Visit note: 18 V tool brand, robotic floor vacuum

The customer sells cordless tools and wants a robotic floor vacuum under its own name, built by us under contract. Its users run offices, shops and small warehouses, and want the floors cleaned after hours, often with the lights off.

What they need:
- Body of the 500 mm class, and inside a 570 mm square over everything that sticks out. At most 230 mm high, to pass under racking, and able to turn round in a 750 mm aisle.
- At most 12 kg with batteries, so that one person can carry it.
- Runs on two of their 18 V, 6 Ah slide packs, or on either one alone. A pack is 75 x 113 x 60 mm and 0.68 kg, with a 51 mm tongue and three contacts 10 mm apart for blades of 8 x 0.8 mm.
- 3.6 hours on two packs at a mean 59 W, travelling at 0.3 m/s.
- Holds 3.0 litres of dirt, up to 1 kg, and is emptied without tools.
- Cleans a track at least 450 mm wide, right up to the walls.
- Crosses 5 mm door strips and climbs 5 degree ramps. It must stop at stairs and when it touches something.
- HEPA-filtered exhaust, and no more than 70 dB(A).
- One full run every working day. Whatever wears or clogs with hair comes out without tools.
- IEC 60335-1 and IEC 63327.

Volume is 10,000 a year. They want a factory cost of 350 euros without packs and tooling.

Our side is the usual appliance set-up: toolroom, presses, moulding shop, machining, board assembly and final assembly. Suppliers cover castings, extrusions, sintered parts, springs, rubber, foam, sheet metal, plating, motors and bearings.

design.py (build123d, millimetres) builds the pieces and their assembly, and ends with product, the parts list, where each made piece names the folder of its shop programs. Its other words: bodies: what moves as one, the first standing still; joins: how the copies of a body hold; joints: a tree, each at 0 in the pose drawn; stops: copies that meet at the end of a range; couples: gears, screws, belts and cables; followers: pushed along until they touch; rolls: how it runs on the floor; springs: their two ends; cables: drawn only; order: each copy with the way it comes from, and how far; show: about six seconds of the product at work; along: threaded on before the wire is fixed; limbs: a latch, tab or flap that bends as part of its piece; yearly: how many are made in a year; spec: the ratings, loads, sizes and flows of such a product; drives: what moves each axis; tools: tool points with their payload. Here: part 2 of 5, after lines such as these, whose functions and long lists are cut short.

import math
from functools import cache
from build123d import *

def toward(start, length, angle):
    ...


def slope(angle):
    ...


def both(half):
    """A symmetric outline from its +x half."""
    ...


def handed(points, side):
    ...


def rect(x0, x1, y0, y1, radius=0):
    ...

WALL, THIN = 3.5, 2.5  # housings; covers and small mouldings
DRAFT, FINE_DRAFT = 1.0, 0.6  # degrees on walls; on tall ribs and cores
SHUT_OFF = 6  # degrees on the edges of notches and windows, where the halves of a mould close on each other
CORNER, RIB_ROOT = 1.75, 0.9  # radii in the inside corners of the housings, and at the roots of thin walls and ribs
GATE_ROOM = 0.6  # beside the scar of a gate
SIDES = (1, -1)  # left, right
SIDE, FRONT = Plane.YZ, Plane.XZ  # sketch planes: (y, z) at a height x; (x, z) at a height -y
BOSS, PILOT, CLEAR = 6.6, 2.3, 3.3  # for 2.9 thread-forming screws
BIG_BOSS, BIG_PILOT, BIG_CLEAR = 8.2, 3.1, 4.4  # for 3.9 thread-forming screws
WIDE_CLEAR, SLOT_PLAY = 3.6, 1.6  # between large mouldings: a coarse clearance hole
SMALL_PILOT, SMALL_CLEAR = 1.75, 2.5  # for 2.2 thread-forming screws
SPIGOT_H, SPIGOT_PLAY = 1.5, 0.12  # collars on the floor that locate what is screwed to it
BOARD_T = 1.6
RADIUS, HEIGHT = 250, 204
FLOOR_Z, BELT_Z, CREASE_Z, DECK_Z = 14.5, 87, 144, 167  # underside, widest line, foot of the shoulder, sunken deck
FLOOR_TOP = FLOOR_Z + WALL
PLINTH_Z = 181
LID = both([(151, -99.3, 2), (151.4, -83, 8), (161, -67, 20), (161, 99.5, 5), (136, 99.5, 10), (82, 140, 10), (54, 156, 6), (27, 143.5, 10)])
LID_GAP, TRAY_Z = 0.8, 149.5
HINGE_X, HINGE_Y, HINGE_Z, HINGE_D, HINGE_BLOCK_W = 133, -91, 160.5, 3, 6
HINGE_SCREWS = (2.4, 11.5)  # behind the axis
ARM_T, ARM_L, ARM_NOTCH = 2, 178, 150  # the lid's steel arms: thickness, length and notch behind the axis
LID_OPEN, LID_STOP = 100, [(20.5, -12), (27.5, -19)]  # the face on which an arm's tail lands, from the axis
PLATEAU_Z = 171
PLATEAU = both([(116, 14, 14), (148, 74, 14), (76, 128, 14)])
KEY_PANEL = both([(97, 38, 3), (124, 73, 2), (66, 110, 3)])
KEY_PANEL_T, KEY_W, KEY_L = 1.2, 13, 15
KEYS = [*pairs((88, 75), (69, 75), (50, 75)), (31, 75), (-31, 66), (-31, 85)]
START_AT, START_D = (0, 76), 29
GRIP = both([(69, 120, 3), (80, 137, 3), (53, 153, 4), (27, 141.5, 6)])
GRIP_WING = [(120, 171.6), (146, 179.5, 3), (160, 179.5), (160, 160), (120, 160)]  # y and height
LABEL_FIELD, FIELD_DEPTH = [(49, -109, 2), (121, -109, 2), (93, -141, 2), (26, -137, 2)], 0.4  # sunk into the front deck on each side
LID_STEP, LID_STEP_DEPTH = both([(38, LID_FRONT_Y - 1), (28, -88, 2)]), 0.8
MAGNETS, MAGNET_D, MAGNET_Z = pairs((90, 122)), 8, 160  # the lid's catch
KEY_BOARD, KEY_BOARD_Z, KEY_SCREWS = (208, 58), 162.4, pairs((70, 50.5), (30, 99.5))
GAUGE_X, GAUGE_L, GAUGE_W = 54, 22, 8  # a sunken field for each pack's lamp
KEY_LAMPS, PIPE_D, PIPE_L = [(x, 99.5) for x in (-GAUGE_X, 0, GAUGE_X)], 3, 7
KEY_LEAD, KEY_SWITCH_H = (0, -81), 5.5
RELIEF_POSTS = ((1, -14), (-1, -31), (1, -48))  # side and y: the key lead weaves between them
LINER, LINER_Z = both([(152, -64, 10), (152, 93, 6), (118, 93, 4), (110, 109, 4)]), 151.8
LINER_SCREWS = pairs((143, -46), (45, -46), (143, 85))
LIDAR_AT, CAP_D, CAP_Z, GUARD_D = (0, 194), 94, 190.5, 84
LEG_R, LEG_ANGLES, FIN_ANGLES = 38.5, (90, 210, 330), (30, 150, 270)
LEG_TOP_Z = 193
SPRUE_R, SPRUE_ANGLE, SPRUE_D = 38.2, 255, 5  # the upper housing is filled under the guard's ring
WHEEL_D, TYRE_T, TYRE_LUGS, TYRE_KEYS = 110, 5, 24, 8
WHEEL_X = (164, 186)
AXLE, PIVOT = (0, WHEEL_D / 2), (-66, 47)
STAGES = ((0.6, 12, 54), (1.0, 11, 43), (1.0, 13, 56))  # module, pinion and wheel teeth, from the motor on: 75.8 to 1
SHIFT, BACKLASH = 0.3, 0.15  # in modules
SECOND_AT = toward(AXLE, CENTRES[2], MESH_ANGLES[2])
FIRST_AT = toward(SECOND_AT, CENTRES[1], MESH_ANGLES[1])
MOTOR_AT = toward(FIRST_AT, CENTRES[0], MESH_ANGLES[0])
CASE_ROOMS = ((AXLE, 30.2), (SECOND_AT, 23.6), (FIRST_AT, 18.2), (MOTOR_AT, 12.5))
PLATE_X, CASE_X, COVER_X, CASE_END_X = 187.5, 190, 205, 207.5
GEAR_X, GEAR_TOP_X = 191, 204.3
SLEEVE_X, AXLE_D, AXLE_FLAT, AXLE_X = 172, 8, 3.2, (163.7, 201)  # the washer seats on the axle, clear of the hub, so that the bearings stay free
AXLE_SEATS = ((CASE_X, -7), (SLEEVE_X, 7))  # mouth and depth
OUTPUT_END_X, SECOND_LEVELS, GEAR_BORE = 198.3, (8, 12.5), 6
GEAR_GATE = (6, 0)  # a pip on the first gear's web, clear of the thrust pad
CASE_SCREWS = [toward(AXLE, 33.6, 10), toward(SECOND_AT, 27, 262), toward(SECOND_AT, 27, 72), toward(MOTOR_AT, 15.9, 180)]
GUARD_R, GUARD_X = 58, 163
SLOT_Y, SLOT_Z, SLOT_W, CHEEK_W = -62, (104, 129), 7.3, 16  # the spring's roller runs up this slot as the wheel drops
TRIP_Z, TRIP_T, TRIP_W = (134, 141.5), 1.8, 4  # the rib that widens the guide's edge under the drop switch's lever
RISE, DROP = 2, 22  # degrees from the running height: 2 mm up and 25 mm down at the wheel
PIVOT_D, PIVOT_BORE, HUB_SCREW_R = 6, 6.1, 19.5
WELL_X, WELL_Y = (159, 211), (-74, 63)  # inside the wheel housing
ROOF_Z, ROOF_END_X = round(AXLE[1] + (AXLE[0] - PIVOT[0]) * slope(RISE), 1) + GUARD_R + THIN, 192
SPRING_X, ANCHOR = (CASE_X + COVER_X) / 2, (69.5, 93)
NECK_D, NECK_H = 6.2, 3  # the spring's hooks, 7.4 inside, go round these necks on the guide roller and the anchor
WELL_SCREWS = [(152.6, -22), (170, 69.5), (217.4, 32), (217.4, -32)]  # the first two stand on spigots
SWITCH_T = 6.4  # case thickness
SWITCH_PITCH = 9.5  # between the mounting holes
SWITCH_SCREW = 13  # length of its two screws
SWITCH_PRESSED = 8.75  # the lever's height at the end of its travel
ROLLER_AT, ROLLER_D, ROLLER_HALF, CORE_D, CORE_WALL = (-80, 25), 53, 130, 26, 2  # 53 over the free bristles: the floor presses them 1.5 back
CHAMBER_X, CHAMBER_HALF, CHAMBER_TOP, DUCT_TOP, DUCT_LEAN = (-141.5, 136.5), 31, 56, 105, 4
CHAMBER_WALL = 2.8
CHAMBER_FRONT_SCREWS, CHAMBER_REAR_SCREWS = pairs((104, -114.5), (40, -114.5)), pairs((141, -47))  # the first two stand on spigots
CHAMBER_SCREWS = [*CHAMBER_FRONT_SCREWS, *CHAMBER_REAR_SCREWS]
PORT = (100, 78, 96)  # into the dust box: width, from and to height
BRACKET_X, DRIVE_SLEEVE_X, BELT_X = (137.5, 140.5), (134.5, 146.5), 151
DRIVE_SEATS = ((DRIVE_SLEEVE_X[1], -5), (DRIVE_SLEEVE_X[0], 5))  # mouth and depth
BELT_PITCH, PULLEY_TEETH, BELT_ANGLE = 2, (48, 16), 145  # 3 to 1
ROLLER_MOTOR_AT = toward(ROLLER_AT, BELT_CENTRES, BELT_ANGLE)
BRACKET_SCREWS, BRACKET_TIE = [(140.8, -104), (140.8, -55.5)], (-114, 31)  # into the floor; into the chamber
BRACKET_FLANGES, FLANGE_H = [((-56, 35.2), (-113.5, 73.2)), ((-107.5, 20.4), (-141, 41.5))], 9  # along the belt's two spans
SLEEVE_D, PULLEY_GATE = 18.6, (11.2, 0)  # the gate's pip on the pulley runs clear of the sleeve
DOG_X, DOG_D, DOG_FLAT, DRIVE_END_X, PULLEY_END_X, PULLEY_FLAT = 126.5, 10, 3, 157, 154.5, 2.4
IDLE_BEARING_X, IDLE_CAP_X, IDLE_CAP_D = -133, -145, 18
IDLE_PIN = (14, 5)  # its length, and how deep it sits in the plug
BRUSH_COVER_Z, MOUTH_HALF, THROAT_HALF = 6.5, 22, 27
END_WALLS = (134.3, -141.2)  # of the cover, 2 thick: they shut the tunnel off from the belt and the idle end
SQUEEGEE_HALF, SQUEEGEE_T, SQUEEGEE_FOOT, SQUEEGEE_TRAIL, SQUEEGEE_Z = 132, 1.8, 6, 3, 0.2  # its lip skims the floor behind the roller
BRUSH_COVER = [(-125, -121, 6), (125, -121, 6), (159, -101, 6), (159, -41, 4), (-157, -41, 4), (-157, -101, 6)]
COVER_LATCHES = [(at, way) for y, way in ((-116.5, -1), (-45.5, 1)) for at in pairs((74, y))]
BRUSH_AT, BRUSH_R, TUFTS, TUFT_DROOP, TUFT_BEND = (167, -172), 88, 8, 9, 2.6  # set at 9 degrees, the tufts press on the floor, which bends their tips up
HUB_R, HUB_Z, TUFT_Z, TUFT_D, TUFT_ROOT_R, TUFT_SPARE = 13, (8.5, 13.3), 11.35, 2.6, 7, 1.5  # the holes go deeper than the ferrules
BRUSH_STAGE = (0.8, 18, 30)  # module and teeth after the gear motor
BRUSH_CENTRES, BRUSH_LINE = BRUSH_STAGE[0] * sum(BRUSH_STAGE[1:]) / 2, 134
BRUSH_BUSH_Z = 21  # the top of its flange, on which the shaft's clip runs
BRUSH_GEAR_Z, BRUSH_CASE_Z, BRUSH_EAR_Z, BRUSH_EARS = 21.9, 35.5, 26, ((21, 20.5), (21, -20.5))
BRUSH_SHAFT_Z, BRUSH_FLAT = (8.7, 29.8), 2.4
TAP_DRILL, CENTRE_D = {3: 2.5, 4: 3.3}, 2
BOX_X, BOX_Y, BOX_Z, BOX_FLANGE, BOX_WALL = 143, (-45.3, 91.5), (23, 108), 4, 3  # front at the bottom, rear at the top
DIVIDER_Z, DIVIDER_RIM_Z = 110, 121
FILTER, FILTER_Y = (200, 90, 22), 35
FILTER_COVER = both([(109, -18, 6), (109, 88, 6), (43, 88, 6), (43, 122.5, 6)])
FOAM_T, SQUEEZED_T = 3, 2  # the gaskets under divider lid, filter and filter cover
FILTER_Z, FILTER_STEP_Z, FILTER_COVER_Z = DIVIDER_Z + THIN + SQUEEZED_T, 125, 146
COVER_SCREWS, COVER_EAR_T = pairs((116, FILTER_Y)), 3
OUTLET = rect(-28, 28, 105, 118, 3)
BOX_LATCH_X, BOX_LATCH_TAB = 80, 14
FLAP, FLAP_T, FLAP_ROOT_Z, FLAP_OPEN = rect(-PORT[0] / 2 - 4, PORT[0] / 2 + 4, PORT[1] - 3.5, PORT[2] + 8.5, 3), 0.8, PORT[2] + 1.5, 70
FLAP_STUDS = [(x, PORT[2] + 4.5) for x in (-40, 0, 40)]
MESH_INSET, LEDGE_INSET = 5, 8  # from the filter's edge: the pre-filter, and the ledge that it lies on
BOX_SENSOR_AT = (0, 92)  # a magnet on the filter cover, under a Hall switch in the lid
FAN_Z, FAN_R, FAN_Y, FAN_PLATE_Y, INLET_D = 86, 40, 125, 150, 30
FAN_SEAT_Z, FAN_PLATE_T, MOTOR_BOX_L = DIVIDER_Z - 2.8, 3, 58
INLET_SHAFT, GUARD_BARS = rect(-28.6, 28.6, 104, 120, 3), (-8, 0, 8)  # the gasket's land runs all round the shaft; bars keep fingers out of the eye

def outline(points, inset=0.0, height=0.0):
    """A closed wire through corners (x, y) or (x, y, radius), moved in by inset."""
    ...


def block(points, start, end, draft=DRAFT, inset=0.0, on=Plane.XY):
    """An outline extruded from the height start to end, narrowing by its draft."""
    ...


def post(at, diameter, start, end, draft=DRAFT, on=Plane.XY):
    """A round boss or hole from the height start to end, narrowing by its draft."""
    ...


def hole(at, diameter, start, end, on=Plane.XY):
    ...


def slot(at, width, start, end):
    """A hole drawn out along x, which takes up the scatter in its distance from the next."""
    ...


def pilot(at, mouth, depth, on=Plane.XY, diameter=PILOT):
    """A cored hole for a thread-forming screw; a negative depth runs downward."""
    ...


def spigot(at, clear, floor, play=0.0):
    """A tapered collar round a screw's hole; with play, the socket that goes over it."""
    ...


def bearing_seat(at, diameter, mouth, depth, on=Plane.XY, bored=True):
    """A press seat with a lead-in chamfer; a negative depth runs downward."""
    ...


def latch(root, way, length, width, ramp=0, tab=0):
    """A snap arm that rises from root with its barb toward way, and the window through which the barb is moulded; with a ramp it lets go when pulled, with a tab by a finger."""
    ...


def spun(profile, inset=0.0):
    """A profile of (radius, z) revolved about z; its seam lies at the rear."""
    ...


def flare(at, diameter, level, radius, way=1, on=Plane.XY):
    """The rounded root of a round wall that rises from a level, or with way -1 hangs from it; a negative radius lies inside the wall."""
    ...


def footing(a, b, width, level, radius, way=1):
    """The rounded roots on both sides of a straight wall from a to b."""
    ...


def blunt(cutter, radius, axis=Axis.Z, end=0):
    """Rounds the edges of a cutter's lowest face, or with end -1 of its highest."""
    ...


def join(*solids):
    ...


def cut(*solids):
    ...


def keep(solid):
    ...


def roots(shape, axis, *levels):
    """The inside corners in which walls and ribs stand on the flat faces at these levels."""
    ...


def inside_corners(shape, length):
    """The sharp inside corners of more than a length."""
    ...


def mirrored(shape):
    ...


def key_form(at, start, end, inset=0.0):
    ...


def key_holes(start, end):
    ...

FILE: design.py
@cache
def make_lid():
    under, rise = DECK_Z - THIN, PLATEAU_Z - DECK_Z
    with BuildPart() as lid:
        add(block(LID, under, DECK_Z))
        chamfer(lid.edges().group_by(Axis.Z)[-1], 1)
        join(block(PLATEAU, DECK_Z, PLATEAU_Z, 66))
        cut(block(PLATEAU, under, under + rise, 66, 0.5), block(LID_STEP, DECK_Z + 0.1, DECK_Z - LID_STEP_DEPTH, 20))
        join(*[block(rect(x - 0.8, x + 0.8, -58, 8), under + 1, under - 5) for x in (-120, -70, -20, 20, 70, 120)],  # stiffening ribs
             *[post(at, 5, under + rise + 1, KEY_BOARD_Z + BOARD_T) for at in KEY_SCREWS],
             *[post(at, MAGNET_D + 3.4, DECK_Z - 0.5, MAGNET_Z) for at in MAGNETS], *[post(at, BOSS - 0.6, under + 1, LINER_Z + THIN) for at in LINER_SCREWS])
        cut(*key_holes(under + 2, PLATEAU_Z + 1), *[pilot(at, LINER_Z + THIN, 10.4) for at in LINER_SCREWS],
            *[hole(at, SMALL_PILOT, KEY_BOARD_Z, PLATEAU_Z - 1.2) for at in KEY_SCREWS], *[hole(at, MAGNET_D + 0.1, MAGNET_Z - 1, MAGNET_Z + 3) for at in MAGNETS],
            *[hole(at, MAGNET_D - 2.5, MAGNET_Z, under + 0.3) for at in MAGNETS], *[hole(at, PIPE_D + 0.1, under, PLATEAU_Z) for at in KEY_LAMPS])
    return lid.part


@cache
def make_lid_liner():
    """Shuts the key board and the two arms in under the lid; the lead leaves by a notch at the hinge."""
    floor, under = LINER_Z + THIN, DECK_Z - THIN
    with BuildPart() as liner:
        add(block(LINER, under, LINER_Z))
        cut(blunt(block(LINER, under, floor, DRAFT, THIN), THIN / 2), block(rect(-4, 4, -70, -55), floor, under + 1, -SHUT_OFF), *[hole(at, CLEAR, LINER_Z, floor) for at in LINER_SCREWS])
        join(*[block(rect(x - 0.8, x + 0.8, -58, 36), floor - 0.5, floor + 7.5) for x in (-6, 6)], *[post((1.6 * side, y), 3.2, floor - 0.5, floor + 7.5) for side, y in RELIEF_POSTS])  # the lead's channel and strain relief
        join(*[block(rect(x - 0.9, x + 0.9, 62, 104), LINER_Z + 0.5, FILTER_COVER_Z + 0.3) for x in (-30, 30)])  # hold the dust box down on the fan's gasket
        for x in (HINGE_X, -HINGE_X):  # a groove for each arm, with a key in its notch
            join(block(rect(x - ARM_T / 2 - 2, x + ARM_T / 2 + 2, LINER[0][1] + 1, HINGE_Y + ARM_L + 2.5), floor - 0.5, floor + 6))
            join(footing((x, LINER[0][1] + 1), (x, HINGE_Y + ARM_L + 2), ARM_T + 4, floor, RIB_ROOT))
            key = block(rect(x - 5, x + 5, HINGE_Y + ARM_NOTCH - 1.4, HINGE_Y + ARM_NOTCH + 1.4), floor, floor + 2.4)
            cut(block(rect(x - ARM_T / 2 - 0.1, x + ARM_T / 2 + 0.1, HINGE_Y, HINGE_Y + ARM_L + 0.5), floor, under + 1, -FINE_DRAFT) - key,
                block(rect(x - ARM_T / 2 - 0.2, x + ARM_T / 2 + 0.2, HINGE_Y, LINER[0][1] + THIN + 0.5), floor, under + 1, -SHUT_OFF))
    return liner.part


def arm_outline():
    """From the hinge's axis, with the lid shut; the tail's inner edge lies on the stop when it is open."""
    top, bottom, tip = DECK_Z - THIN - HINGE_Z, LINER_Z + THIN - HINGE_Z, LID_STOP[1]
    tail = [(*[round(v, 2) for v in Vector(*at).rotate(Axis.Z, -LID_OPEN)][:2], radius) for at, radius in ((toward(tip, 4, 225), 1), (tip, 1), (toward(tip, 25, 135), 4))]
    notch = [(ARM_NOTCH - 1.5, bottom, 0.6), (ARM_NOTCH - 1.5, bottom + 3, 0.8), (ARM_NOTCH + 1.5, bottom + 3, 0.8), (ARM_NOTCH + 1.5, bottom, 0.6)]
    return [(-6, top, 1), (-10, -3, 8), *tail, (24, bottom, 10), *notch, (ARM_L, bottom, 2), (ARM_L, top, 2)]


@cache
def make_hinge_arm():
    with BuildPart() as arm:
        with BuildSketch():
            add(Face(outline(arm_outline())))
            Circle((HINGE_D + 0.1) / 2, mode=Mode.SUBTRACT)
        extrude(amount=ARM_T)
    return arm.part


def hinge_pilots():
    return [pilot((0, y), TRAY_Z - HINGE_Z, 7.2, diameter=SMALL_PILOT) for y in HINGE_SCREWS]


@cache
def make_hinge_block():
    """Carries one end of a hinge pin; the origin lies in the middle of its eye."""
    seat, half, rear = TRAY_Z - HINGE_Z, HINGE_BLOCK_W / 2, HINGE_SCREWS[1] + 3
    with BuildPart() as hinge:
        add(block([(-3.3, -1), (-1.5, seat), (rear, seat), (rear, -3), (1, 2.6)], -1.3, 1.3, 0, on=SIDE))
        join(*[post((0, 0), 7.2, 0, way * half, on=SIDE) for way in SIDES], *[hole((0, y), 4.8, seat, seat + 8.6) for y in HINGE_SCREWS])
        cut(hole((0, 0), HINGE_D + 0.1, -half, half, SIDE), *hinge_pilots())
    return hinge.part


@cache
def make_key_panel():
    with BuildPart() as panel:
        add(block(KEY_PANEL, PLATEAU_Z, PLATEAU_Z + KEY_PANEL_T))
        cut(*key_holes(PLATEAU_Z - 1, PLATEAU_Z + 2), *[hole(at, PIPE_D + 0.2, PLATEAU_Z, PLATEAU_Z + 2) for at in KEY_LAMPS])
        with BuildSketch(Plane.XY.offset(PLATEAU_Z + KEY_PANEL_T)):
            with Locations(*KEY_LAMPS[::2]):
                RectangleRounded(GAUGE_L, GAUGE_W, 2)
        extrude(amount=-FIELD_DEPTH, mode=Mode.SUBTRACT)
    return panel.part


@cache
def make_key_mat():
    """Silicone keys on a common skin, standing on the key board."""
    top, foot = PLATEAU_Z - THIN, KEY_BOARD_Z + BOARD_T
    plan = rect(-98, 98, START_AT[1] - 21.5, START_AT[1] + 19.5, 3)
    with BuildPart() as mat:
        add(block(plan, foot, top, 2))
        join(*[key_form(at, top, PLATEAU_Z + 2.2) for at in KEYS], post(START_AT, START_D - 4, top, PLATEAU_Z + 3.5, 2))
        cut(block(plan, foot, top - 1.2, 2, 1.5), *[key_form(at, top - 2, PLATEAU_Z + 0.5, 1.4) for at in KEYS], post(START_AT, START_D - 7, top - 2, PLATEAU_Z + 1.8, 2))
        join(*[post(at, 3.6, PLATEAU_Z + 2, foot + KEY_SWITCH_H, 2) for at in (*KEYS, START_AT)])  # plungers over the switches
    return mat.part


@cache
def make_start_button():
    """A bead in its mouth bites into the key mat's post."""
    radius, seat = START_D / 2, 3.5
    with BuildPart() as button:
        add(spun([(0, 5.2), (radius - 5, 5.4), (radius - 4, 6), (radius - 0.3, 6, 1.5), (radius, 1.5), (radius, 0), (radius - 2.1, 0), (radius - 2.45, 0.6), (radius - 2.25, 1.2), (radius - 2.32, seat), (0, seat)]))
    return button.part


def grip_form(inset):
    wings = [block(handed([(36, 108), (95, 108), (95, 170), (24, 170)], side), DECK_Z, 182, 35, inset - 3) & block(GRIP_WING, -100, 100, 0, inset, SIDE) for side in SIDES]
    return block(GRIP, DECK_Z - 2, 182, 3, inset) & block(rect(-100, 100, 100, 170), DECK_Z - 2, PLATEAU_Z + 2.2 - inset, 0).fuse(*wings)


@cache
def make_lid_grip():
    """Finger grip on the lid's rear edge: a low bar between two raised wings."""
    with BuildPart() as grip:
        add(grip_form(0))
        cut(grip_form(1.8))
        cut(block(rect(-100, 100, 100, 170), 160, DECK_Z, 0), block(PLATEAU, DECK_Z, PLATEAU_Z, 66))
    return grip.part


@cache
def make_lidar_cap():
    radius, height = CAP_D / 2, HEIGHT - CAP_Z
    with BuildPart() as cap:
        add(spun([(0, height - 0.6), (33, height - 0.6), (33.5, height), (radius - 3, height), (radius - 0.2, height - 2.4), (radius, 2), (radius, 0), (radius - THIN, 0), (radius - THIN - 0.2, height - 4), (radius - 4.2, height - THIN), (0, height - THIN)]))
        join(*[post(toward((0, 0), LEG_R, a), 5.4, height - 1.5, LEG_TOP_Z - CAP_Z) for a in LEG_ANGLES])
        cut(*[pilot(toward((0, 0), LEG_R, a), LEG_TOP_Z - CAP_Z, 9, diameter=SMALL_PILOT) for a in LEG_ANGLES])
    return cap.part


@cache
def make_lidar_guard():
    """Ring with the legs that carry the cap; the fins stand aslant so that they throw no echo."""
    height = LEG_TOP_Z - PLINTH_Z
    with BuildPart() as guard:
        add(spun([(34.5, 0), (GUARD_D / 2, 0), (GUARD_D / 2 - 0.06, 3.5), (34.9, 3.5)]))
        join(*[post(toward((0, 0), LEG_R, a), 5.4, 3, height) for a in LEG_ANGLES],
             *[Rot(0, 0, a) * block([(36, -1.2), (37.8, -2.2), (41, 1.2), (39.2, 2.2)], 3, height) for a in FIN_ANGLES])
        cut(*[post(toward((0, 0), LEG_R, a), SMALL_CLEAR + 0.2, -1, height + 1, FINE_DRAFT) for a in LEG_ANGLES])
        with PolarLocations(SPRUE_R, len(LEG_ANGLES), SPRUE_ANGLE):  # a pocket lies over the sprue's scar whichever way the ring goes on
            cut(post((0, 0), SPRUE_D + 0.6, 0, GATE_ROOM + 0.2, 5))
    return guard.part


def teeth(module, count, shift):
    """The outline of an involute spur gear, a tooth on +x."""
    pressure, pitch = math.radians(20), module * count / 2
    base, tip, root = pitch * math.cos(pressure), pitch + module * (1 + shift), pitch - module * (1.25 - shift)
    start = max(base, root)

    def flank(radius, tooth, way):
        roll = math.acos(min(base / radius, 1))
        half = (math.pi / 2 + 2 * shift * math.tan(pressure) - BACKLASH / 2) / count + math.tan(pressure) - pressure - math.tan(roll) + roll
        angle = 2 * math.pi * tooth / count + way * half
        return radius * math.cos(angle), radius * math.sin(angle)

    edges = []
    for k in range(count):
        for way in (-1, 1):
            edges.append(Edge.make_three_point_arc(*[flank(r, k, way) for r in (start, (start + tip) / 2, tip)]))
            if root < base:
                edges.append(Edge.make_line(flank(root, k, way), flank(start, k, way)))
        edges += [Edge.make_line(flank(tip, k, -1), flank(tip, k, 1)), Edge.make_line(flank(root, k, 1), flank(root, (k + 1) % count, -1))]
    return Face(Wire(edges))


def toothed(module, count, shift, start, end):
    return Solid.extrude(Pos(0, 0, start) * teeth(module, count, shift), (0, 0, end - start))


def meshed(phase, count, other, line):
    """The turn of a gear that meshes with one at phase; line points from that one to this."""
    return line + 180 + (180 - (phase - line) * count) / other


def d_bore(diameter, flat, start, end, double=False):
    """A round bore with a flat toward +x; a double one has another opposite."""
    return hole((0, 0), diameter, start, end) & block(rect(-flat if double else -diameter, flat, -diameter, diameter), start, end, 0)


def axle_bore(start, end, double=False):
    return d_bore(AXLE_D + 0.05, AXLE_FLAT + 0.02, start, end, double)


@cache
def make_motor_pinion():
    module, count, _ = STAGES[0]
    with BuildPart() as pinion:
        add(toothed(module, count, SHIFT, 0, 6))
        cut(hole((0, 0), 2.21, 0, 6))  # the shaft's knurl cuts into this
    return pinion.part


@cache
def make_first_gear():
    """z = 0 is the thrust face on the support."""
    (module, _, large), (next_module, small, _) = STAGES[:2]
    with BuildPart() as gear:
        join(post((0, 0), 7, 1.5, 0), post(GEAR_GATE, 2.6, 1.5, 0, 10), toothed(module, large, -SHIFT, 1.5, 5.5), toothed(next_module, small, SHIFT, 5.5, GEAR_TOP_X - GEAR_X))
        cut(hole((0, 0), 3.15, 0, 14), post((0, 0), 26, 5.5, 4) - post((0, 0), 13.5, 4, 5.5))
    return gear.part


@cache
def make_second_gear():
    (module, _, large), (next_module, small, _) = STAGES[1:]
    step, top = SECOND_LEVELS
    with BuildPart() as gear:
        join(toothed(next_module, small, SHIFT, 0, step), toothed(module, large, -SHIFT, step, top), post((0, 0), 10, top, GEAR_TOP_X - GEAR_X, 10))
        cut(hole((0, 0), GEAR_BORE, 0, 14))
    return gear.part


@cache
def make_output_gear():
    """z = 0 lies on the bearing's inner ring."""
    module, _, count = STAGES[2]
    width = OUTPUT_END_X - CASE_X
    with BuildPart() as gear:
        join(toothed(module, count, -SHIFT, 1, width), post((0, 0), 12.4, 1, 0, 10))
        cut(axle_bore(0, width))
    return gear.part


def case_form(start, end, draft, grow):
    first, *others = [post(at, 2 * (radius + grow), start, end, draft, SIDE) for at, radius in CASE_ROOMS]
    return first.fuse(*others)


def cheek(start, end, above):
    """The slotted guide that stands up from the gear case; the support's also works the drop switch."""
    half, top = CHEEK_W / 2, SLOT_Z[1] + above
    plate = block([(SLOT_Y - half - 6, 84), (SLOT_Y + half + 8, 84), (SLOT_Y + half, 98, 8), (SLOT_Y + half, top, 3), (SLOT_Y - half, top, 6), (SLOT_Y - half, 98, 8)], start, end, 0, on=SIDE)
    return plate - block(rect(SLOT_Y - SLOT_W / 2, SLOT_Y + SLOT_W / 2, SLOT_Z[0] - 3.5, SLOT_Z[1] + 3.5, 3.4), start, end, 0, on=SIDE)


@cache
def make_wheel_support(bored=True):
    """The swinging arm: gear case, bearing sleeve, motor seat, pivot tube, wheel guard and spring guide. The pivot is cored small and drilled through."""
    sector = [AXLE, *[toward(AXLE, 100, a) for a in (20, 80, 140, 200)]]
    guard = post(AXLE, 2 * (GUARD_R + THIN), PLATE_X, GUARD_X, FINE_DRAFT, SIDE) - post(AXLE, 2 * GUARD_R + 0.5, GUARD_X, PLATE_X, FINE_DRAFT, SIDE)
    rooms = [blunt(post(at, 2 * radius + 0.2, COVER_X, CASE_X, FINE_DRAFT, SIDE), RIB_ROOT, Axis.X) for at, radius in CASE_ROOMS]

    def webs(end):
        return (hole(AXLE, 2 * (GUARD_R + THIN), PLATE_X, end, SIDE) & block(sector, PLATE_X, end, 0, on=SIDE)).fuse(block([PIVOT, SECOND_AT, FIRST_AT, MOTOR_AT], PLATE_X, end, 0, on=SIDE), cheek(PLATE_X, end, 16))

    case_roots = [flare(at, 2 * radius + 4.2, CASE_X, RIB_ROOT, 1, SIDE) & webs(COVER_X) for at, radius in CASE_ROOMS]
    with BuildPart() as support:
        add(case_form(PLATE_X, CASE_X, 0, 2.2))
        join(webs(CASE_X), hole(MOTOR_AT, 31, PLATE_X, CASE_X, SIDE),
             *[hole(at, BOSS + 0.6, PLATE_X, CASE_X, SIDE) for at in CASE_SCREWS], hole(PIVOT, 13.6 + 2 * RIB_ROOT, PLATE_X, CASE_X, SIDE))
        join(case_form(CASE_X, COVER_X, FINE_DRAFT, 2.1).fuse(*[post(at, BOSS, CASE_X, COVER_X, FINE_DRAFT, SIDE) for at in CASE_SCREWS], *case_roots) - rooms)
        join((guard + flare(AXLE, 2 * GUARD_R, PLATE_X, -THIN / 2, -1, SIDE)) & block(sector, PLATE_X, GUARD_X, FINE_DRAFT, on=SIDE), post(AXLE, 28, PLATE_X, SLEEVE_X, on=SIDE),
             post(PIVOT, 13, PLATE_X, WELL_X[0], FINE_DRAFT, SIDE), post(PIVOT, 11.4, CASE_X, WELL_X[1], FINE_DRAFT, SIDE),
             *[post(at, 7, CASE_X, GEAR_X - 0.1, on=SIDE) for at in (FIRST_AT, SECOND_AT)])
        join(flare(AXLE, 28, PLATE_X, THIN / 2, -1, SIDE), flare(PIVOT, 13, PLATE_X, RIB_ROOT, -1, SIDE), flare(PIVOT, 11.4, CASE_X, THIN / 2, 1, SIDE))
        join(block(rect(SLOT_Y + CHEEK_W / 2 - TRIP_T, SLOT_Y + CHEEK_W / 2, *TRIP_Z), PLATE_X, PLATE_X - TRIP_W, on=SIDE))
        cut(*[bearing_seat(AXLE, 22, mouth, depth, SIDE, bored) for mouth, depth in AXLE_SEATS], post(AXLE, 19, CASE_X, SLEEVE_X, on=SIDE),
            *([pivot_hole(*WELL_X)] if bored else [post(PIVOT, PIVOT_BORE - 0.4, end, sum(WELL_X) / 2, 0.55, SIDE) for end in WELL_X]),
            hole(MOTOR_AT, 10.1, PLATE_X, CASE_X, SIDE), *[hole(toward(MOTOR_AT, 8, a), 2.8, PLATE_X, CASE_X, SIDE) for a in (90, 270)],
            *[hole(at, 2.97, PLATE_X + 1, GEAR_X, SIDE) for at in (FIRST_AT, SECOND_AT)], *[pilot(at, COVER_X, -14, SIDE) for at in CASE_SCREWS])
    return support.part


@cache
def make_gear_cover():
    with BuildPart() as cover:
        add(case_form(COVER_X, CASE_END_X, 0, 2))
        join(cheek(COVER_X, CASE_END_X, 8.5), *[hole(at, BOSS + 0.6, COVER_X, CASE_END_X, SIDE) for at in CASE_SCREWS])
        join(*[post(at, 7, COVER_X, GEAR_TOP_X + 0.2, on=SIDE) for at in (FIRST_AT, SECOND_AT)])
        for at, length in ((AXLE, 25), (SECOND_AT, 14)):  # radial ribs
            join(*[block([toward(toward(at, r, a), w, a + 90) for r, w in ((3, -0.7), (length, -0.7), (length, 0.7), (3, 0.7))], CASE_END_X, CASE_END_X + 1.5, on=SIDE) for a in (40, 100, 260, 320)])
        cut(*[hole(at, CLEAR, COVER_X, CASE_END_X, SIDE) for at in CASE_SCREWS], *[hole(at, 3.05, GEAR_TOP_X, CASE_END_X - 0.9, SIDE) for at in (FIRST_AT, SECOND_AT)])
    return cover.part


def dropped_edge(z):
    """Where the guide's rear edge crosses the height z when the wheel has dropped."""
    edge, angle = SLOT_Y + CHEEK_W / 2 - PIVOT[0], math.radians(DROP)
    return PIVOT[0] + edge / math.cos(angle) + (z - PIVOT[1]) * math.tan(angle)


def drop_switch_at():
    return (PLATE_X + CASE_X) / 2 - 7, dropped_edge(switch_seat(ROOF_Z) + 5) + SWITCH_PRESSED


def switch_screws(at):
    return [(at[0] + way * SWITCH_PITCH / 2, at[1]) for way in SIDES]


def switch_seat(under):
    """The height of a switch's bosses, so that its screws end short of the wall's underside."""
    return under + 0.5 + SWITCH_SCREW - SWITCH_T


def pivot_hole(start, end):
    return hole(PIVOT, PIVOT_BORE, start, end, SIDE)


@cache
def make_wheel_housing():
    """Open to the front; its roof stops the arm at both ends."""
    (x0, x1), (y0, y1) = WELL_X, WELL_Y
    with BuildPart() as housing:
        add(block(rect(x0 - 3.2, x1 + 3.2, y0 - 20, y1 + 3.2, 4), FLOOR_TOP, ROOF_Z + THIN, FINE_DRAFT))
        cut(blunt(block(rect(x0 - 0.6, x1 + 0.6, y0 - 30, y1 + 0.6, THIN), FLOOR_TOP, ROOF_Z, FINE_DRAFT), THIN / 2, end=-1))
        roof_y = dropped_edge(ROOF_Z + THIN)
        keep(block([(y0 + 0.6 - (55 - FLOOR_TOP) * slope(SHUT_OFF / 2), FLOOR_TOP), (y0 + 0.6, 55, 4), (-48, 55, 4), (roof_y - 0.3, ROOF_Z - 12), (roof_y, ROOF_Z + THIN), (90, ROOF_Z + THIN), (90, FLOOR_TOP)], 140, 230, 0, on=SIDE))
        cut(block(rect(ROOF_END_X, 230, -90, 90), 80, 125, -SHUT_OFF / 2))
        join(*[post(at, BIG_BOSS + 0.8, FLOOR_TOP, FLOOR_TOP + 13) for at in WELL_SCREWS], *[post(at, 5.2, ROOF_Z + 1, switch_seat(ROOF_Z)) for at in switch_screws(drop_switch_at())])
        cut(*[hole(at, SMALL_PILOT, ROOF_Z, switch_seat(ROOF_Z)) for at in switch_screws(drop_switch_at())])
        anchor, shoulder, top = (SPRING_X, ANCHOR[0]), ANCHOR[1] - NECK_H / 2, ANCHOR[1] + NECK_H / 2  # the spring hooks round this tower's neck, under a washer
        join(post(anchor, 10.4, FLOOR_TOP, shoulder, FINE_DRAFT), post(anchor, NECK_D, shoulder, top), block(rect(SPRING_X - 3.5, SPRING_X + 3.5, ANCHOR[0], ANCHOR[0] + 6), FLOOR_TOP, FLOOR_TOP + THIN, 0))
        cut(*[pilot(at, FLOOR_TOP, 11.5, diameter=BIG_PILOT) for at in WELL_SCREWS], *[spigot(at, BIG_CLEAR, FLOOR_TOP, SPIGOT_PLAY) for at in WELL_SCREWS[:2]],
            pivot_hole(150, 220), pilot(anchor, top, -13.5), post(anchor, 6.2, FLOOR_TOP, top - 15.5, FINE_DRAFT))
    return housing.part


def make_right_wheel_support(bored=True):
    return mirrored(make_wheel_support(bored))


def make_right_gear_cover():
    return mirrored(make_gear_cover())


def make_right_wheel_housing():
    return mirrored(make_wheel_housing())


def guide_roller_bore(end):
    return post((0, 0), 3.1 + 2 * (end + 11) * slope(FINE_DRAFT), end, -11, FINE_DRAFT)


@cache
def make_guide_roller():
    """A spool whose waist centres the spring's hook; z = 0 is its middle."""
    half = (COVER_X - CASE_X) / 2 - 0.3
    upper = [(3.5, half - 1.8), (4.7, half - 1.7), (4.7, half), (3.5, half), (3.5, half + 2.8), (0, half + 2.8)]
    with BuildPart() as roller:
        add(spun([*[(r, -z) for r, z in reversed(upper)], (NECK_D / 2, -1), (NECK_D / 2, 1), *upper]))
        cut(guide_roller_bore(11))
    return roller.part

def flatted_shaft(profile, flats, thread=None):
    """A turned shaft: profile (radius, z); flats (distance toward +x, from, to); thread (diameter, depth) in the end at z = 0."""
    with BuildPart() as shaft:
        with BuildSketch(Plane.XZ):
            Polygon((0, profile[0][1]), *profile, (0, profile[-1][1]), align=None)
        revolve(axis=Axis.Z)
        cut(*[block(rect(x, math.copysign(10, x), -10, 10), start, end, 0) for x, start, end in flats])
        if thread:
            size, depth = thread
            core = TAP_DRILL[size] / 2
            cut(spun([(0, 0), (size / 2, 0), (size / 2, depth), (core, depth), (core, depth + 3), (0, depth + 3 + core * slope(31))]))
        else:  # centre hole for the tailstock
            end = profile[-1][1]
            cut(spun([(0, end), (CENTRE_D / 2, end), (0, end - CENTRE_D / 2 * slope(60))]))
    return shaft.part


def axle_shape():
    length, groove, radius = AXLE_X[1] - AXLE_X[0], OUTPUT_END_X + 0.05 - AXLE_X[0], AXLE_D / 2
    profile = [(radius - 0.4, 0), (radius, 0.4), (radius, groove), (3, groove), (3, groove + 0.8), (radius, groove + 0.8), (radius, length - 0.4), (radius - 0.4, length)]
    return profile, [*[(way * AXLE_FLAT, 0, SLEEVE_X - AXLE_X[0]) for way in SIDES], (AXLE_FLAT, CASE_X - AXLE_X[0], length)], (4, 9)


@cache
def make_axle():
    return flatted_shaft(*axle_shape())


@cache
def make_wheel_hub():
    """z = 0 is the wheel's inner face."""
    sites = [toward((0, 0), HUB_SCREW_R, a) for a in (0, 120, 240)]
    with BuildPart() as hub:
        add(hole((0, 0), 2 * HUB_SCREW_R + 9, THIN, 2 * THIN))
        join(hole((0, 0), 14, 0, THIN), post((0, 0), 12.4, 2 * THIN, SLEEVE_X - WHEEL_X[0]), *[post(at, BOSS, 2 * THIN, 12) for at in sites])
        cut(axle_bore(0, 9, double=True), *[pilot(at, THIN, 8.3) for at in sites])
    return hub.part


def rim_form(diameter):
    """Keys round its middle keep the tyre from slipping round or off."""
    radius, half = diameter / 2, (WHEEL_X[1] - WHEEL_X[0]) / 2
    key = block([(radius - 2, half - 3), (radius + 1.2, half - 1), (radius + 1.2, half + 1), (radius - 2, half + 3)], -4, 4, 0, on=FRONT)
    return spun([(0, 0), (radius - 0.15, 0), (radius, half), (radius - 0.15, 2 * half), (0, 2 * half)]).fuse(*[Rot(0, 0, a) * key for a in range(0, 360, 360 // TYRE_KEYS)])


@cache
def make_wheel():
    width, rim = WHEEL_X[1] - WHEEL_X[0], WHEEL_D - 2 * TYRE_T
    with BuildPart() as wheel:
        add(rim_form(rim))
        cut(post((0, 0), rim - 2 * WALL, width, THIN, FINE_DRAFT))
        join(*[Rot(0, 0, a) * block(rect(26, rim / 2 - 2, -0.9, 0.9), THIN - 0.5, 13, FINE_DRAFT) for a in range(0, 360, 40)])
        fillet(roots(wheel.part, Axis.Z, THIN), THIN / 2)
        with PolarLocations(HUB_SCREW_R, 3):
            Cylinder(CLEAR / 2, 2 * THIN, mode=Mode.SUBTRACT)
        Cylinder(7.1, 2 * THIN, mode=Mode.SUBTRACT)
    return wheel.part


@cache
def make_tyre():
    """Moulded over the wheel's rim at its running size."""
    width = WHEEL_X[1] - WHEEL_X[0]
    with BuildPart() as tyre:
        with BuildSketch():
            Circle(WHEEL_D / 2)
            with PolarLocations(WHEEL_D / 2, TYRE_LUGS, start_angle=180 / TYRE_LUGS):
                Rectangle(5, 4.5, mode=Mode.SUBTRACT)
        extrude(amount=width)
        cut(rim_form(WHEEL_D - 2 * TYRE_T))
    return tyre.part


def duct_face(z):
    """The y of the duct's rear face, which leans forward as the dust box does."""
    return ROLLER_AT[0] + CHAMBER_HALF - (z - FLOOR_TOP) * slope(DUCT_LEAN)


def chamber_form(inset):
    front, low = ROLLER_AT[0] - CHAMBER_HALF, FLOOR_TOP - 10
    tunnel = block([(front - 0.2, low), (front + 0.7, CHAMBER_TOP, 29), (duct_face(CHAMBER_TOP), CHAMBER_TOP, 27), (duct_face(low), low)], -170, 170, 0, inset, SIDE)
    duct = block([(-96, low), (-94, 48), (-76, DUCT_TOP, 16), (duct_face(DUCT_TOP), DUCT_TOP), (duct_face(low), low)], -170, 170, 0, inset, SIDE)
    duct &= block(both([(122, low), (120, 46), (62, 80, 10), (60, DUCT_TOP + 5)]), 0, 150, 0, inset, FRONT)
    return (tunnel + duct) & block(rect(*CHAMBER_X, -150, 0), low, 120, DRAFT, inset - 0.2)


def port(start, end):
    width, low, high = PORT
    return block(rect(-width / 2, width / 2, low, high, 4), -start, -end, DRAFT, -0.4, FRONT)


def saddle(diameter, start, end, way):
    """A U-shaped seat round the roller's axis, open downward (way -1) or upward."""
    y, z = ROLLER_AT
    half, mouth = diameter / 2, diameter / 2 + 20 * slope(SHUT_OFF / 2)
    return hole(ROLLER_AT, diameter, start, end, SIDE) + block([(y - half + 0.02, z), (y + half - 0.02, z), (y + mouth, z + way * 20), (y - mouth, z + way * 20)], start, end, 0, on=SIDE)


def tie_pilot():
    return pilot(BRACKET_TIE, BRACKET_X[0], -8, SIDE)


@cache
def make_brush_chamber():
    """Screwed down along its front and at both rear corners; the roller's drive is tied to its left end."""
    (y, z), front, rear = BRACKET_TIE, ROLLER_AT[0] - CHAMBER_HALF, ROLLER_AT[0] + CHAMBER_HALF
    tie = block([(front + 3, z - 3.3), (front + 3, z + 3.3), (y - 3.3, z + 3.3, 3), (y - 3.3, z - 3.3, 3)], 120, 140, 0, on=SIDE)
    with BuildPart() as chamber:
        add(chamber_form(0))
        join(*[post(at, BOSS + 1.6, FLOOR_TOP, FLOOR_TOP + 13) for at in CHAMBER_SCREWS],
             *[block(rect(x - 2.6, x + 2.6, at_y, front + 2), FLOOR_TOP, FLOOR_TOP + 12) for x, at_y in CHAMBER_FRONT_SCREWS],
             *[block(strip(at, (end - math.copysign(3, end), rear - 2), 4), FLOOR_TOP, FLOOR_TOP + 12) for at, end in zip(CHAMBER_REAR_SCREWS, reversed(CHAMBER_X))],
             tie & block(rect(BRACKET_X[0] - 10.5, BRACKET_X[0], y - 5, front + 4), z - 3.3, z + 4, 0.55))
        cut(chamber_form(CHAMBER_WALL), block(rect(-200, 200, -200, 0), 0, FLOOR_TOP, 0))
        fillet(inside_corners(chamber.part, 40), CHAMBER_WALL / 2)
        cut(port(-40, -58.5), saddle(IDLE_CAP_D + 0.2, -150, -135, -1), saddle(SLEEVE_D + 0.3, 130, 140, -1), tie_pilot(), *[pilot(at, FLOOR_TOP, 11) for at in CHAMBER_SCREWS],
            *[spigot(at, CLEAR, FLOOR_TOP, SPIGOT_PLAY) for at in CHAMBER_SCREWS[:2]])
    return chamber.part


def gasket(outer, inner, thickness):
    with BuildPart() as foam:
        add(block(outer, 0, thickness, 0))
        cut(block(inner, 0, thickness, 0))
    return foam.part


def filter_seat(inset):
    x, y = FILTER[0] / 2 - inset, FILTER[1] / 2 - inset
    return rect(-x, x, FILTER_Y - y, FILTER_Y + y, 3)


def gasket_shapes():
    """Outline, opening and free thickness of each die-cut gasket; as fitted they are squeezed by 25 to 35%."""
    width, height = PORT[0] / 2, (PORT[2] - PORT[1]) / 2
    front = box_front(BOX_Z[1])

    def round_cover(grow):
        return [(x + grow * math.copysign(1, x), y + grow * math.copysign(1, y), r + (-grow if k in (2, 5) else grow)) for k, (x, y, r) in enumerate(FILTER_COVER)]

    return {"duct": (rect(-width - 6.5, width + 6.5, -height - 6.5, height + 6.5, 8), rect(-width - 0.5, width + 0.5, -height - 0.5, height + 0.5, 4), 6),
            "rim": (rect(-BOX_X - 2, BOX_X + 2, front - 2, BOX_Y[1] + 2, 14), rect(-BOX_X + 3.2, BOX_X - 3.2, front + 3.2, BOX_Y[1] - 3.2, 8.8), FOAM_T),
            "filter": (filter_seat(0), filter_seat(MESH_INSET), FOAM_T), "cover": (round_cover(1.8), round_cover(-2.3), FOAM_T),
            "fan": (rect(-32.5, 32.5, 100, 124, 3), INLET_SHAFT, 4)}


def make_duct_gasket():
    return gasket(*gasket_shapes()["duct"])


def make_rim_gasket():
    return gasket(*gasket_shapes()["rim"])


def make_filter_gasket():
    return gasket(*gasket_shapes()["filter"])


def make_cover_gasket():
    return gasket(*gasket_shapes()["cover"])


def make_fan_gasket():
    return gasket(*gasket_shapes()["fan"])


@cache
def make_motor_bracket(bored=True):
    (x0, x1), (s0, s1) = BRACKET_X, DRIVE_SLEEVE_X
    y, z = ROLLER_MOTOR_AT
    with BuildPart() as bracket:
        add(block([(-53, FLOOR_TOP + 0.3), (-53, 36, 6), (y + 12, z + 19, 10), (y - 19, z + 19, 16), (y - 19, z - 16, 10), (-108, FLOOR_TOP + 0.3)], x0, x1, 0, on=SIDE))
        join(post(ROLLER_AT, SLEEVE_D, x0 + 1, s1, on=SIDE), post(ROLLER_AT, SLEEVE_D, x0 + 1, s0, on=SIDE), *[post(at, BOSS + 0.4, FLOOR_TOP, FLOOR_TOP + 13, 0) for at in BRACKET_SCREWS],
             *[block(strip(*line, 2.2), x1 - 0.5, x1 + FLANGE_H, on=SIDE) for line in BRACKET_FLANGES])
        cut(*[bearing_seat(ROLLER_AT, 13, mouth, depth, SIDE, bored) for mouth, depth in DRIVE_SEATS], hole(ROLLER_AT, 11, s0, s1, SIDE), hole(BRACKET_TIE, CLEAR, x0, x1, SIDE))
        with BuildSketch(SIDE.offset(x0)):  # slots, so that the motor tightens the belt
            with Locations(ROLLER_MOTOR_AT):
                SlotCenterToCenter(1.6, 13.1, rotation=BELT_ANGLE)
            with Locations(*[toward(ROLLER_MOTOR_AT, 12.5, BELT_ANGLE + a) for a in (90, 270)]):
                SlotCenterToCenter(1.6, 3.3, rotation=BELT_ANGLE)
        extrude(amount=x1 - x0, mode=Mode.SUBTRACT)
        cut(*[pilot(at, FLOOR_TOP, 11) for at in BRACKET_SCREWS])
    return bracket.part


def drive_shaft_shape():
    head, groove, length = DRIVE_SLEEVE_X[0] - DOG_X, PULLEY_END_X + 0.05 - DOG_X, DRIVE_END_X - DOG_X
    profile = [(DOG_D / 2 - 0.5, 0), (DOG_D / 2, 0.5), (DOG_D / 2, head - 0.5), (4, head - 0.5), (4, head), (3, head), (3, groove), (2, groove), (2, groove + 0.8), (3, groove + 0.8), (3, length - 0.4), (2.6, length)]
    return profile, [(DOG_FLAT, 0, head - 2.5), (-DOG_FLAT, 0, head - 2.5), (PULLEY_FLAT, DRIVE_SLEEVE_X[1] - DOG_X, length)], None


@cache
def make_drive_shaft():
    return flatted_shaft(*drive_shaft_shape())


def pulley_form(count, start, end):
    """Teeth for a round-tooth belt of 2 mm pitch."""
    radius = count * BELT_PITCH / (2 * math.pi) - 0.254
    with BuildSketch(Plane.XY.offset(start)) as rim:
        Circle(radius)
        with PolarLocations(radius - 0.1, count):
            Circle(0.7, mode=Mode.SUBTRACT)
    return Solid.extrude(rim.sketch.face(), (0, 0, end - start))


@cache
def make_roller_pulley():
    """z = 0 lies on the bearing's inner ring."""
    width = PULLEY_END_X - DRIVE_SLEEVE_X[1]
    with BuildPart() as pulley:
        add(pulley_form(PULLEY_TEETH[0], 0.8, width))
        cut(post((0, 0), 24, width, 3.4))
        join(hole((0, 0), 8.2, 0, 1), post((0, 0), 11, 3, width), post(PULLEY_GATE, 2.4, 1, 0, 10))
        cut(d_bore(6.05, PULLEY_FLAT + 0.02, 0, width))
    return pulley.part


@cache
def make_roller_core():
    with BuildPart() as core:
        with BuildSketch(Plane.XY.offset(-ROLLER_HALF)):
            Circle(CORE_D / 2)
            Circle(CORE_D / 2 - CORE_WALL, mode=Mode.SUBTRACT)
        extrude(amount=2 * ROLLER_HALF)
    return core.part


def roller_plug(bore, boss):
    """Closes the core; its flange keeps hair from the bearings. z = 0 is the core's end."""
    inner = CORE_D - 2 * CORE_WALL
    with BuildPart() as plug:
        join(hole((0, 0), 34, 0, 2), post((0, 0), inner - 0.06, 0, -10, 0.55))
        cut(blunt(post((0, 0), inner - 4.4, -10, 0) - post((0, 0), boss, 0, -10), RIB_ROOT, end=-1))
        cut(bore)
    return plug.part


@cache
def make_drive_plug():
    return roller_plug(post((0, 0), DOG_D + 0.4, 2, -10, 0.55) & block(rect(-DOG_FLAT - 0.2, DOG_FLAT + 0.2, -DOG_D, DOG_D), 2, -10, 0.55), 13.6)


@cache
def make_idle_plug():
    """The pin is shut in between its blind seat and the idle cap."""
    with BuildPart() as plug:
        add(roller_plug(post((0, 0), 6.5, -10, -5), 11.4))
        join(hole((0, 0), 8.2, 2, -IDLE_BEARING_X - ROLLER_HALF))
        cut(bearing_seat((0, 0), 5.94, -IDLE_BEARING_X - ROLLER_HALF, -IDLE_PIN[1]))
    return plug.part


@cache
def make_idle_cap(bored=True):
    length = IDLE_BEARING_X - IDLE_CAP_X
    with BuildPart() as cap:
        add(post((0, 0), IDLE_CAP_D + 0.1, 0, length, 0.55))
        cut(bearing_seat((0, 0), 13, 0, 5, bored=bored), post((0, 0), 11.4, 5, length - 2.5))
    return cap.part


def cover_latch(at, way):
    return latch((*at, BRUSH_COVER_Z + 2), (0, way), FLOOR_TOP - BRUSH_COVER_Z - 2, 9, ramp=45)


def end_wall(x, gap, seat):
    """Rises from the cover through the floor's gap into the chamber's saddle, up to the round seat in it."""
    y, z = ROLLER_AT
    half = [(THROAT_HALF, BRUSH_COVER_Z + 1), (THROAT_HALF - 0.1, FLOOR_Z), (gap - 0.3, FLOOR_Z), (gap - 0.4, FLOOR_TOP - 0.2), (seat / 2, FLOOR_TOP - 0.2), (seat / 2 - 0.1, z - 4.5)]
    wall = block([(y + u, height) for u, height in both(half)], x - 1, x + 3, 0, on=SIDE) & block(rect(x, x + 2, y - 40, y + 40), BRUSH_COVER_Z + 1, z, FINE_DRAFT)
    return wall - hole(ROLLER_AT, seat, x - 1, x + 3, SIDE)


@cache
def make_brush_cover():
    """Frames the suction mouth, carries the squeegee and holds the roller's idle cap in its seat; it pulls off by hand."""
    top, y, (left, right) = BRUSH_COVER_Z + 2, ROLLER_AT[0], END_WALLS
    latches, groove = [cover_latch(*site) for site in COVER_LATCHES], y + THROAT_HALF
    hollow = block(BRUSH_COVER, FLOOR_Z, top, 8, 2)
    with BuildPart() as cover:
        add(block(BRUSH_COVER, FLOOR_Z, BRUSH_COVER_Z, 8))
        cut(blunt(hollow, RIB_ROOT), *[Pos(0, 0, 2) * window & hollow for _, window in latches])
        join(*[block(rect(right + 0.5, left + 1.5, y + way * THROAT_HALF, y + way * (THROAT_HALF - 1.8)), top - 0.5, FLOOR_Z) for way in SIDES],
             block(rect(-SQUEEGEE_HALF - 2, SQUEEGEE_HALF + 2, groove - 1, groove + SQUEEGEE_T + 1.8), top - 0.5, FLOOR_Z))
        join(*[footing((right + 0.5, y + way * (THROAT_HALF - 0.9)), (left + 1.5, y + way * (THROAT_HALF - 0.9)), 1.8, top, RIB_ROOT) for way in SIDES],
             footing((-SQUEEGEE_HALF - 1.5, groove + SQUEEGEE_T), (SQUEEGEE_HALF + 1.5, groove + SQUEEGEE_T), 3.6, top, RIB_ROOT),
             *[footing((x + 1, y - THROAT_HALF + 0.5), (x + 1, y + THROAT_HALF - 0.5), 2, top, RIB_ROOT) for x in END_WALLS])
        join(end_wall(left, 19, SLEEVE_D + 0.2), end_wall(right, 11, IDLE_CAP_D + 0.1),
             block(rect(IDLE_CAP_X - 2.9, IDLE_CAP_X - 0.1, y - 6, y + 6), top - 0.5, ROLLER_AT[1], FINE_DRAFT), *[arm for arm, _ in latches])
        cut(block(rect(-ROLLER_HALF - 3, ROLLER_HALF + 3, y - MOUTH_HALF, y + MOUTH_HALF, 3), BRUSH_COVER_Z - 1, top + 0.5, 0), *[window for _, window in latches],
            block(rect(-SQUEEGEE_HALF, SQUEEGEE_HALF, groove, groove + SQUEEGEE_T), BRUSH_COVER_Z, BRUSH_COVER_Z + SQUEEGEE_FOOT, FINE_DRAFT, -0.08))
    return cover.part


def squeegee_profile():
    """(y, z) from the front edge of its groove's mouth."""
    tip = SQUEEGEE_Z - BRUSH_COVER_Z
    return [(0, SQUEEGEE_FOOT), (0, 0), (SQUEEGEE_TRAIL, tip), (SQUEEGEE_TRAIL + 0.9, tip), (SQUEEGEE_T, 0), (SQUEEGEE_T, SQUEEGEE_FOOT)]


@cache
def make_squeegee():
    """Seals the mouth's rear edge to the floor and keeps grit from escaping behind the roller."""
    with BuildPart() as squeegee:
        with BuildSketch(SIDE):
            add(Face(outline(squeegee_profile())))
        extrude(amount=SQUEEGEE_HALF, both=True)
    return squeegee.part


def brush_frame(side):
    """On a side brush's axis at the floor; +x points to its motor."""
    return Location((side * BRUSH_AT[0], BRUSH_AT[1], 0), (0, 0, 90 + side * (BRUSH_LINE - 90)))


def tuft_plane(k):
    way = Rot(0, 0, (k + 0.5) * 360 / TUFTS)
    return Plane(way * Plane((TUFT_ROOT_R, 0, TUFT_Z), x_dir=(0, 1, 0), z_dir=(1, 0, -slope(TUFT_DROOP))).location)


@cache
def make_brush_hub(drilled=True):
    with BuildPart() as hub:
        add(post((0, 0), 2 * HUB_R, HUB_Z[1], HUB_Z[0], 2))
        cut(d_bore(6.05, BRUSH_FLAT + 0.02, *HUB_Z, double=True))
        if drilled:
            cut(*[hole((0, 0), TUFT_D, -TUFT_SPARE, 10, tuft_plane(k)) for k in range(TUFTS)])
    return hub.part


def brush_shaft_shape():
    length, groove, radius = BRUSH_SHAFT_Z[1] - BRUSH_SHAFT_Z[0], BRUSH_BUSH_Z + 0.05 - BRUSH_SHAFT_Z[0], 2.985
    profile = [(2.7, 0), (radius, 0.3), (radius, groove), (2, groove), (2, groove + 0.8), (radius, groove + 0.8), (radius, length - 0.4), (2.6, length)]
    return profile, [*[(way * BRUSH_FLAT, 0, HUB_Z[1] - BRUSH_SHAFT_Z[0]) for way in SIDES], (BRUSH_FLAT, groove + 0.4, length)], (3, 6.5)


@cache
def make_brush_shaft():
    return flatted_shaft(*brush_shaft_shape())


@cache
def make_brush_gear():
    module, _, count = BRUSH_STAGE
    with BuildPart() as gear:
        add(toothed(module, count, 0, 0, 4.4))
        cut(post((0, 0), 18, 4.4, 2.2))
        join(post((0, 0), 10.05, 2, 10, FINE_DRAFT))
        cut(d_bore(5.9, BRUSH_FLAT - 0.01, 0, BRUSH_SHAFT_Z[1] - BRUSH_GEAR_Z))
    return gear.part


@cache
def make_brush_pinion():
    module, count, _ = BRUSH_STAGE
    with BuildPart() as pinion:
        join(toothed(module, count, 0, 0, 4.4), post((0, 0), 8.4, 4.4, 8))
        cut(d_bore(3.95, 1.49, 0, 8))
    return pinion.part


def brush_case_form(inset):
    top = BRUSH_CASE_Z - inset
    dome = spun([(0, FLOOR_TOP), (15.8 - inset, FLOOR_TOP), (15.6 - inset, 27 - inset / 2), (7.5 - inset / 2, top), (0, top)])
    return dome + post((BRUSH_CENTRES, 0), 30.6 - 2 * inset, FLOOR_TOP, top)


@cache
def make_brush_case():
    """Covers a side brush's gears, carries its motor and guides the gear's hub."""
    with BuildPart() as case:
        add(brush_case_form(0))
        join(*[block(rect(x - 4.5, x + 4.5, y * 0.55, y * 1.22, 3), BRUSH_EAR_Z, BRUSH_EAR_Z + THIN, 0) for x, y in BRUSH_EARS],
             *[block(rect(x - 4.5, x + 4.5, y * 0.55, y * 0.77), BRUSH_EAR_Z, FLOOR_TOP) for x, y in BRUSH_EARS])  # the wall under each ear draws downward
        cut(brush_case_form(2))
        join(post((0, 0), 14, BRUSH_CASE_Z - 1, BRUSH_GEAR_Z + 4.6))
        cut(post((0, 0), 10.3, BRUSH_GEAR_Z + 4, BRUSH_CASE_Z - 2, FINE_DRAFT), hole((BRUSH_CENTRES, 0), 7.1, 32, 37),
            *[hole((BRUSH_CENTRES, y), CLEAR, 32, 37) for y in (8.5, -8.5)], *[hole(at, CLEAR, 24, 30) for at in BRUSH_EARS])
    return case.part


def box_front(z):
    return BOX_Y[0] - (z - BOX_Z[0]) * slope(DUCT_LEAN)


def box_form(inset):
    top, bottom = BOX_Z[1], BOX_Z[0] + inset
    rise = top - bottom
    upper = outline(rect(-BOX_X, BOX_X, box_front(top), BOX_Y[1], 12), inset, top)
    lower = outline(rect(-BOX_X + rise * slope(DRAFT), BOX_X - rise * slope(DRAFT), box_front(bottom), BOX_Y[1] - rise * slope(DRAFT), 12), inset, bottom)
    return Solid.make_loft([upper, lower], ruled=True)


def box_rim():
    return rect(-BOX_X - BOX_FLANGE, BOX_X + BOX_FLANGE, box_front(BOX_Z[1]) - BOX_FLANGE + 0.6, BOX_Y[1] + BOX_FLANGE, 15)


def flap_stud(at, proud=1):
    """A cone that widens toward the outside of the box's front wall."""
    x, z = at
    return post((z, -x), 3.8 + 2 * proud * slope(4), proud - box_front(z), -box_front(z) - BOX_WALL - 0.4, 4, Plane((0, 0, 0), x_dir=(0, 0, 1), z_dir=(0, -1, 0)))


@cache
def make_dust_box():
    """Holds 3.0 litres behind its flap. The rear latches open by their tabs; the lid then tips out of the front ones."""
    top, (_, front, _), _, (_, rear, _), _ = BOX_Z[1], *box_rim()
    latches = [latch((x, y, top), (0, way), DIVIDER_RIM_Z - top + 0.05, 18, tab=tab) for x in (BOX_LATCH_X, -BOX_LATCH_X) for y, way, tab in ((front, 1, 0), (rear, -1, BOX_LATCH_TAB))]
    with BuildPart() as box:
        add(box_form(0))
        join(block(box_rim(), top - THIN, top, 0), *[block(rect(x - 13, x + 13, front - 2.6, rear + 2.6, 2), top - THIN, top, 0) for x in (BOX_LATCH_X, -BOX_LATCH_X)])
        cut(box_form(BOX_WALL))
        join(*[arm for arm, _ in latches])
        cut(port(-60, -45), *[window for _, window in latches], *[flap_stud(at) for at in FLAP_STUDS])
    return box.part


@cache
def make_inlet_flap():
    """Hangs inside the port on three studs; the air lifts it, and it falls shut when the fan stops."""
    def wall(start, end):
        return block([(box_front(z) + depth, z) for z, depth in ((60, start), (60, end), (110, end), (110, start))], -70, 70, 0, on=SIDE)

    with BuildPart() as flap:
        add(wall(BOX_WALL, BOX_WALL + FLAP_T) & block(FLAP, 30, 60, 0, on=FRONT))
        join(*[flap_stud(at) & wall(0.2, BOX_WALL + FLAP_T) for at in FLAP_STUDS])
    return flap.part


@cache
def make_divider_lid():
    """Shuts the box, seats the filter and leads the clean air back to the fan."""
    top, seat, edge = DIVIDER_Z + THIN, filter_seat(0), filter_seat(LEDGE_INSET)[0][1]
    guard = block([(edge - 0.5, top), (edge + 30, 88), (edge + 27, 86.5), (edge - 0.5, DIVIDER_Z - 0.5)], -90, 90, 0, on=SIDE) & block(rect(-84, 84, -20, 60), top, 80, SHUT_OFF / 2)
    with BuildPart() as lid:
        add(block(box_rim(), DIVIDER_Z, DIVIDER_RIM_Z, FINE_DRAFT, 0.1))
        cut(block(box_rim(), DIVIDER_RIM_Z, top, DRAFT, 2.2), block(rect(-45, 45, 90, 110), top, 125, -DRAFT))
        join(block(rect(-46, 46, 90, FAN_Y - 0.5, 5), DIVIDER_Z, top, 0), block(seat, top - 0.5, top + 6, DRAFT, -2.2) - block(seat, top + 6, top - 0.5, DRAFT, -0.4))
        join(block(both([(44, top - 0.5), (36, 140, 6)]), 30, 40, 0, on=FRONT) & block(rect(-60, 60, -36.8, -33.2), top - 0.5, 141))  # finger grip
        join(*[post(at, 8.2, top - 0.5, end) for at in COVER_SCREWS for end in (FILTER_Z, FILTER_Z - 10)])  # blind bosses, on which the cover's ears seat
        cut(block(filter_seat(LEDGE_INSET), DIVIDER_Z - 1, top + 1, 0), block(OUTLET, DIVIDER_Z - 1, top + 1, 0), *[hole(at, 4, FILTER_Z - 7.5, FILTER_Z) for at in COVER_SCREWS])
        lip = gasket_shapes()["rim"][1]  # enters the box and keeps the gasket in place
        join(block(FILTER_COVER, top - 0.5, top + 4.5, DRAFT, 2.5) - block(FILTER_COVER, top + 4.5, top - 0.5, DRAFT, 3.9))  # tongue that locates the cover
        join(guard, block(lip, DIVIDER_Z + 0.5, BOX_Z[1] - 1.5) - block(lip, BOX_Z[1] - 1.5, DIVIDER_Z + 0.5, DRAFT, 1.6))
    return lid.part


@cache
def make_filter_cover():
    seat, (width, depth, height) = FILTER_Z, FILTER
    with BuildPart() as cover:
        join(block(FILTER_COVER, seat, FILTER_STEP_Z, FINE_DRAFT, 0.1), block(FILTER_COVER, FILTER_STEP_Z, FILTER_COVER_Z, 2, 2))
        join(block(rect(-COVER_SCREWS[0][0] - 6, COVER_SCREWS[0][0] + 6, FILTER_Y - 10, FILTER_Y + 10, 5), seat, seat + COVER_EAR_T))
        cut(*[slot(at, WIDE_CLEAR, seat, seat + COVER_EAR_T) for at in COVER_SCREWS])
        cut(block(FILTER_COVER, seat, FILTER_STEP_Z - 2, FINE_DRAFT, 2.3), block(FILTER_COVER, FILTER_STEP_Z - 2, FILTER_COVER_Z - 2.2, 2, 4.1))
        join(*[block(rect(x - 0.9, x + 0.9, FILTER_Y - depth / 2, FILTER_Y + depth / 2), FILTER_COVER_Z - 1, seat + height) for x in (3 - width / 2, width / 2 - 3)])  # clamp the filter's frame
        fillet(roots(cover.part, Axis.Z, FILTER_STEP_Z - 2, FILTER_STEP_Z, FILTER_COVER_Z - 2.2), RIB_ROOT)
        join(post(BOX_SENSOR_AT, MAGNET_D + 3.4, FILTER_COVER_Z - 0.5, FILTER_COVER_Z + 3))
        cut(hole(BOX_SENSOR_AT, MAGNET_D + 0.1, FILTER_COVER_Z, FILTER_COVER_Z + 3))
    return cover.part


def inlet_shaft(top):
    return blunt(block(INLET_SHAFT, top, FAN_Z - 18, FINE_DRAFT), THIN / 2)


def fan_seat(top):
    """The room above the gasket's land."""
    return block(rect(-36, 36, 98, FAN_Y - 0.1), FAN_SEAT_Z, top, 0)
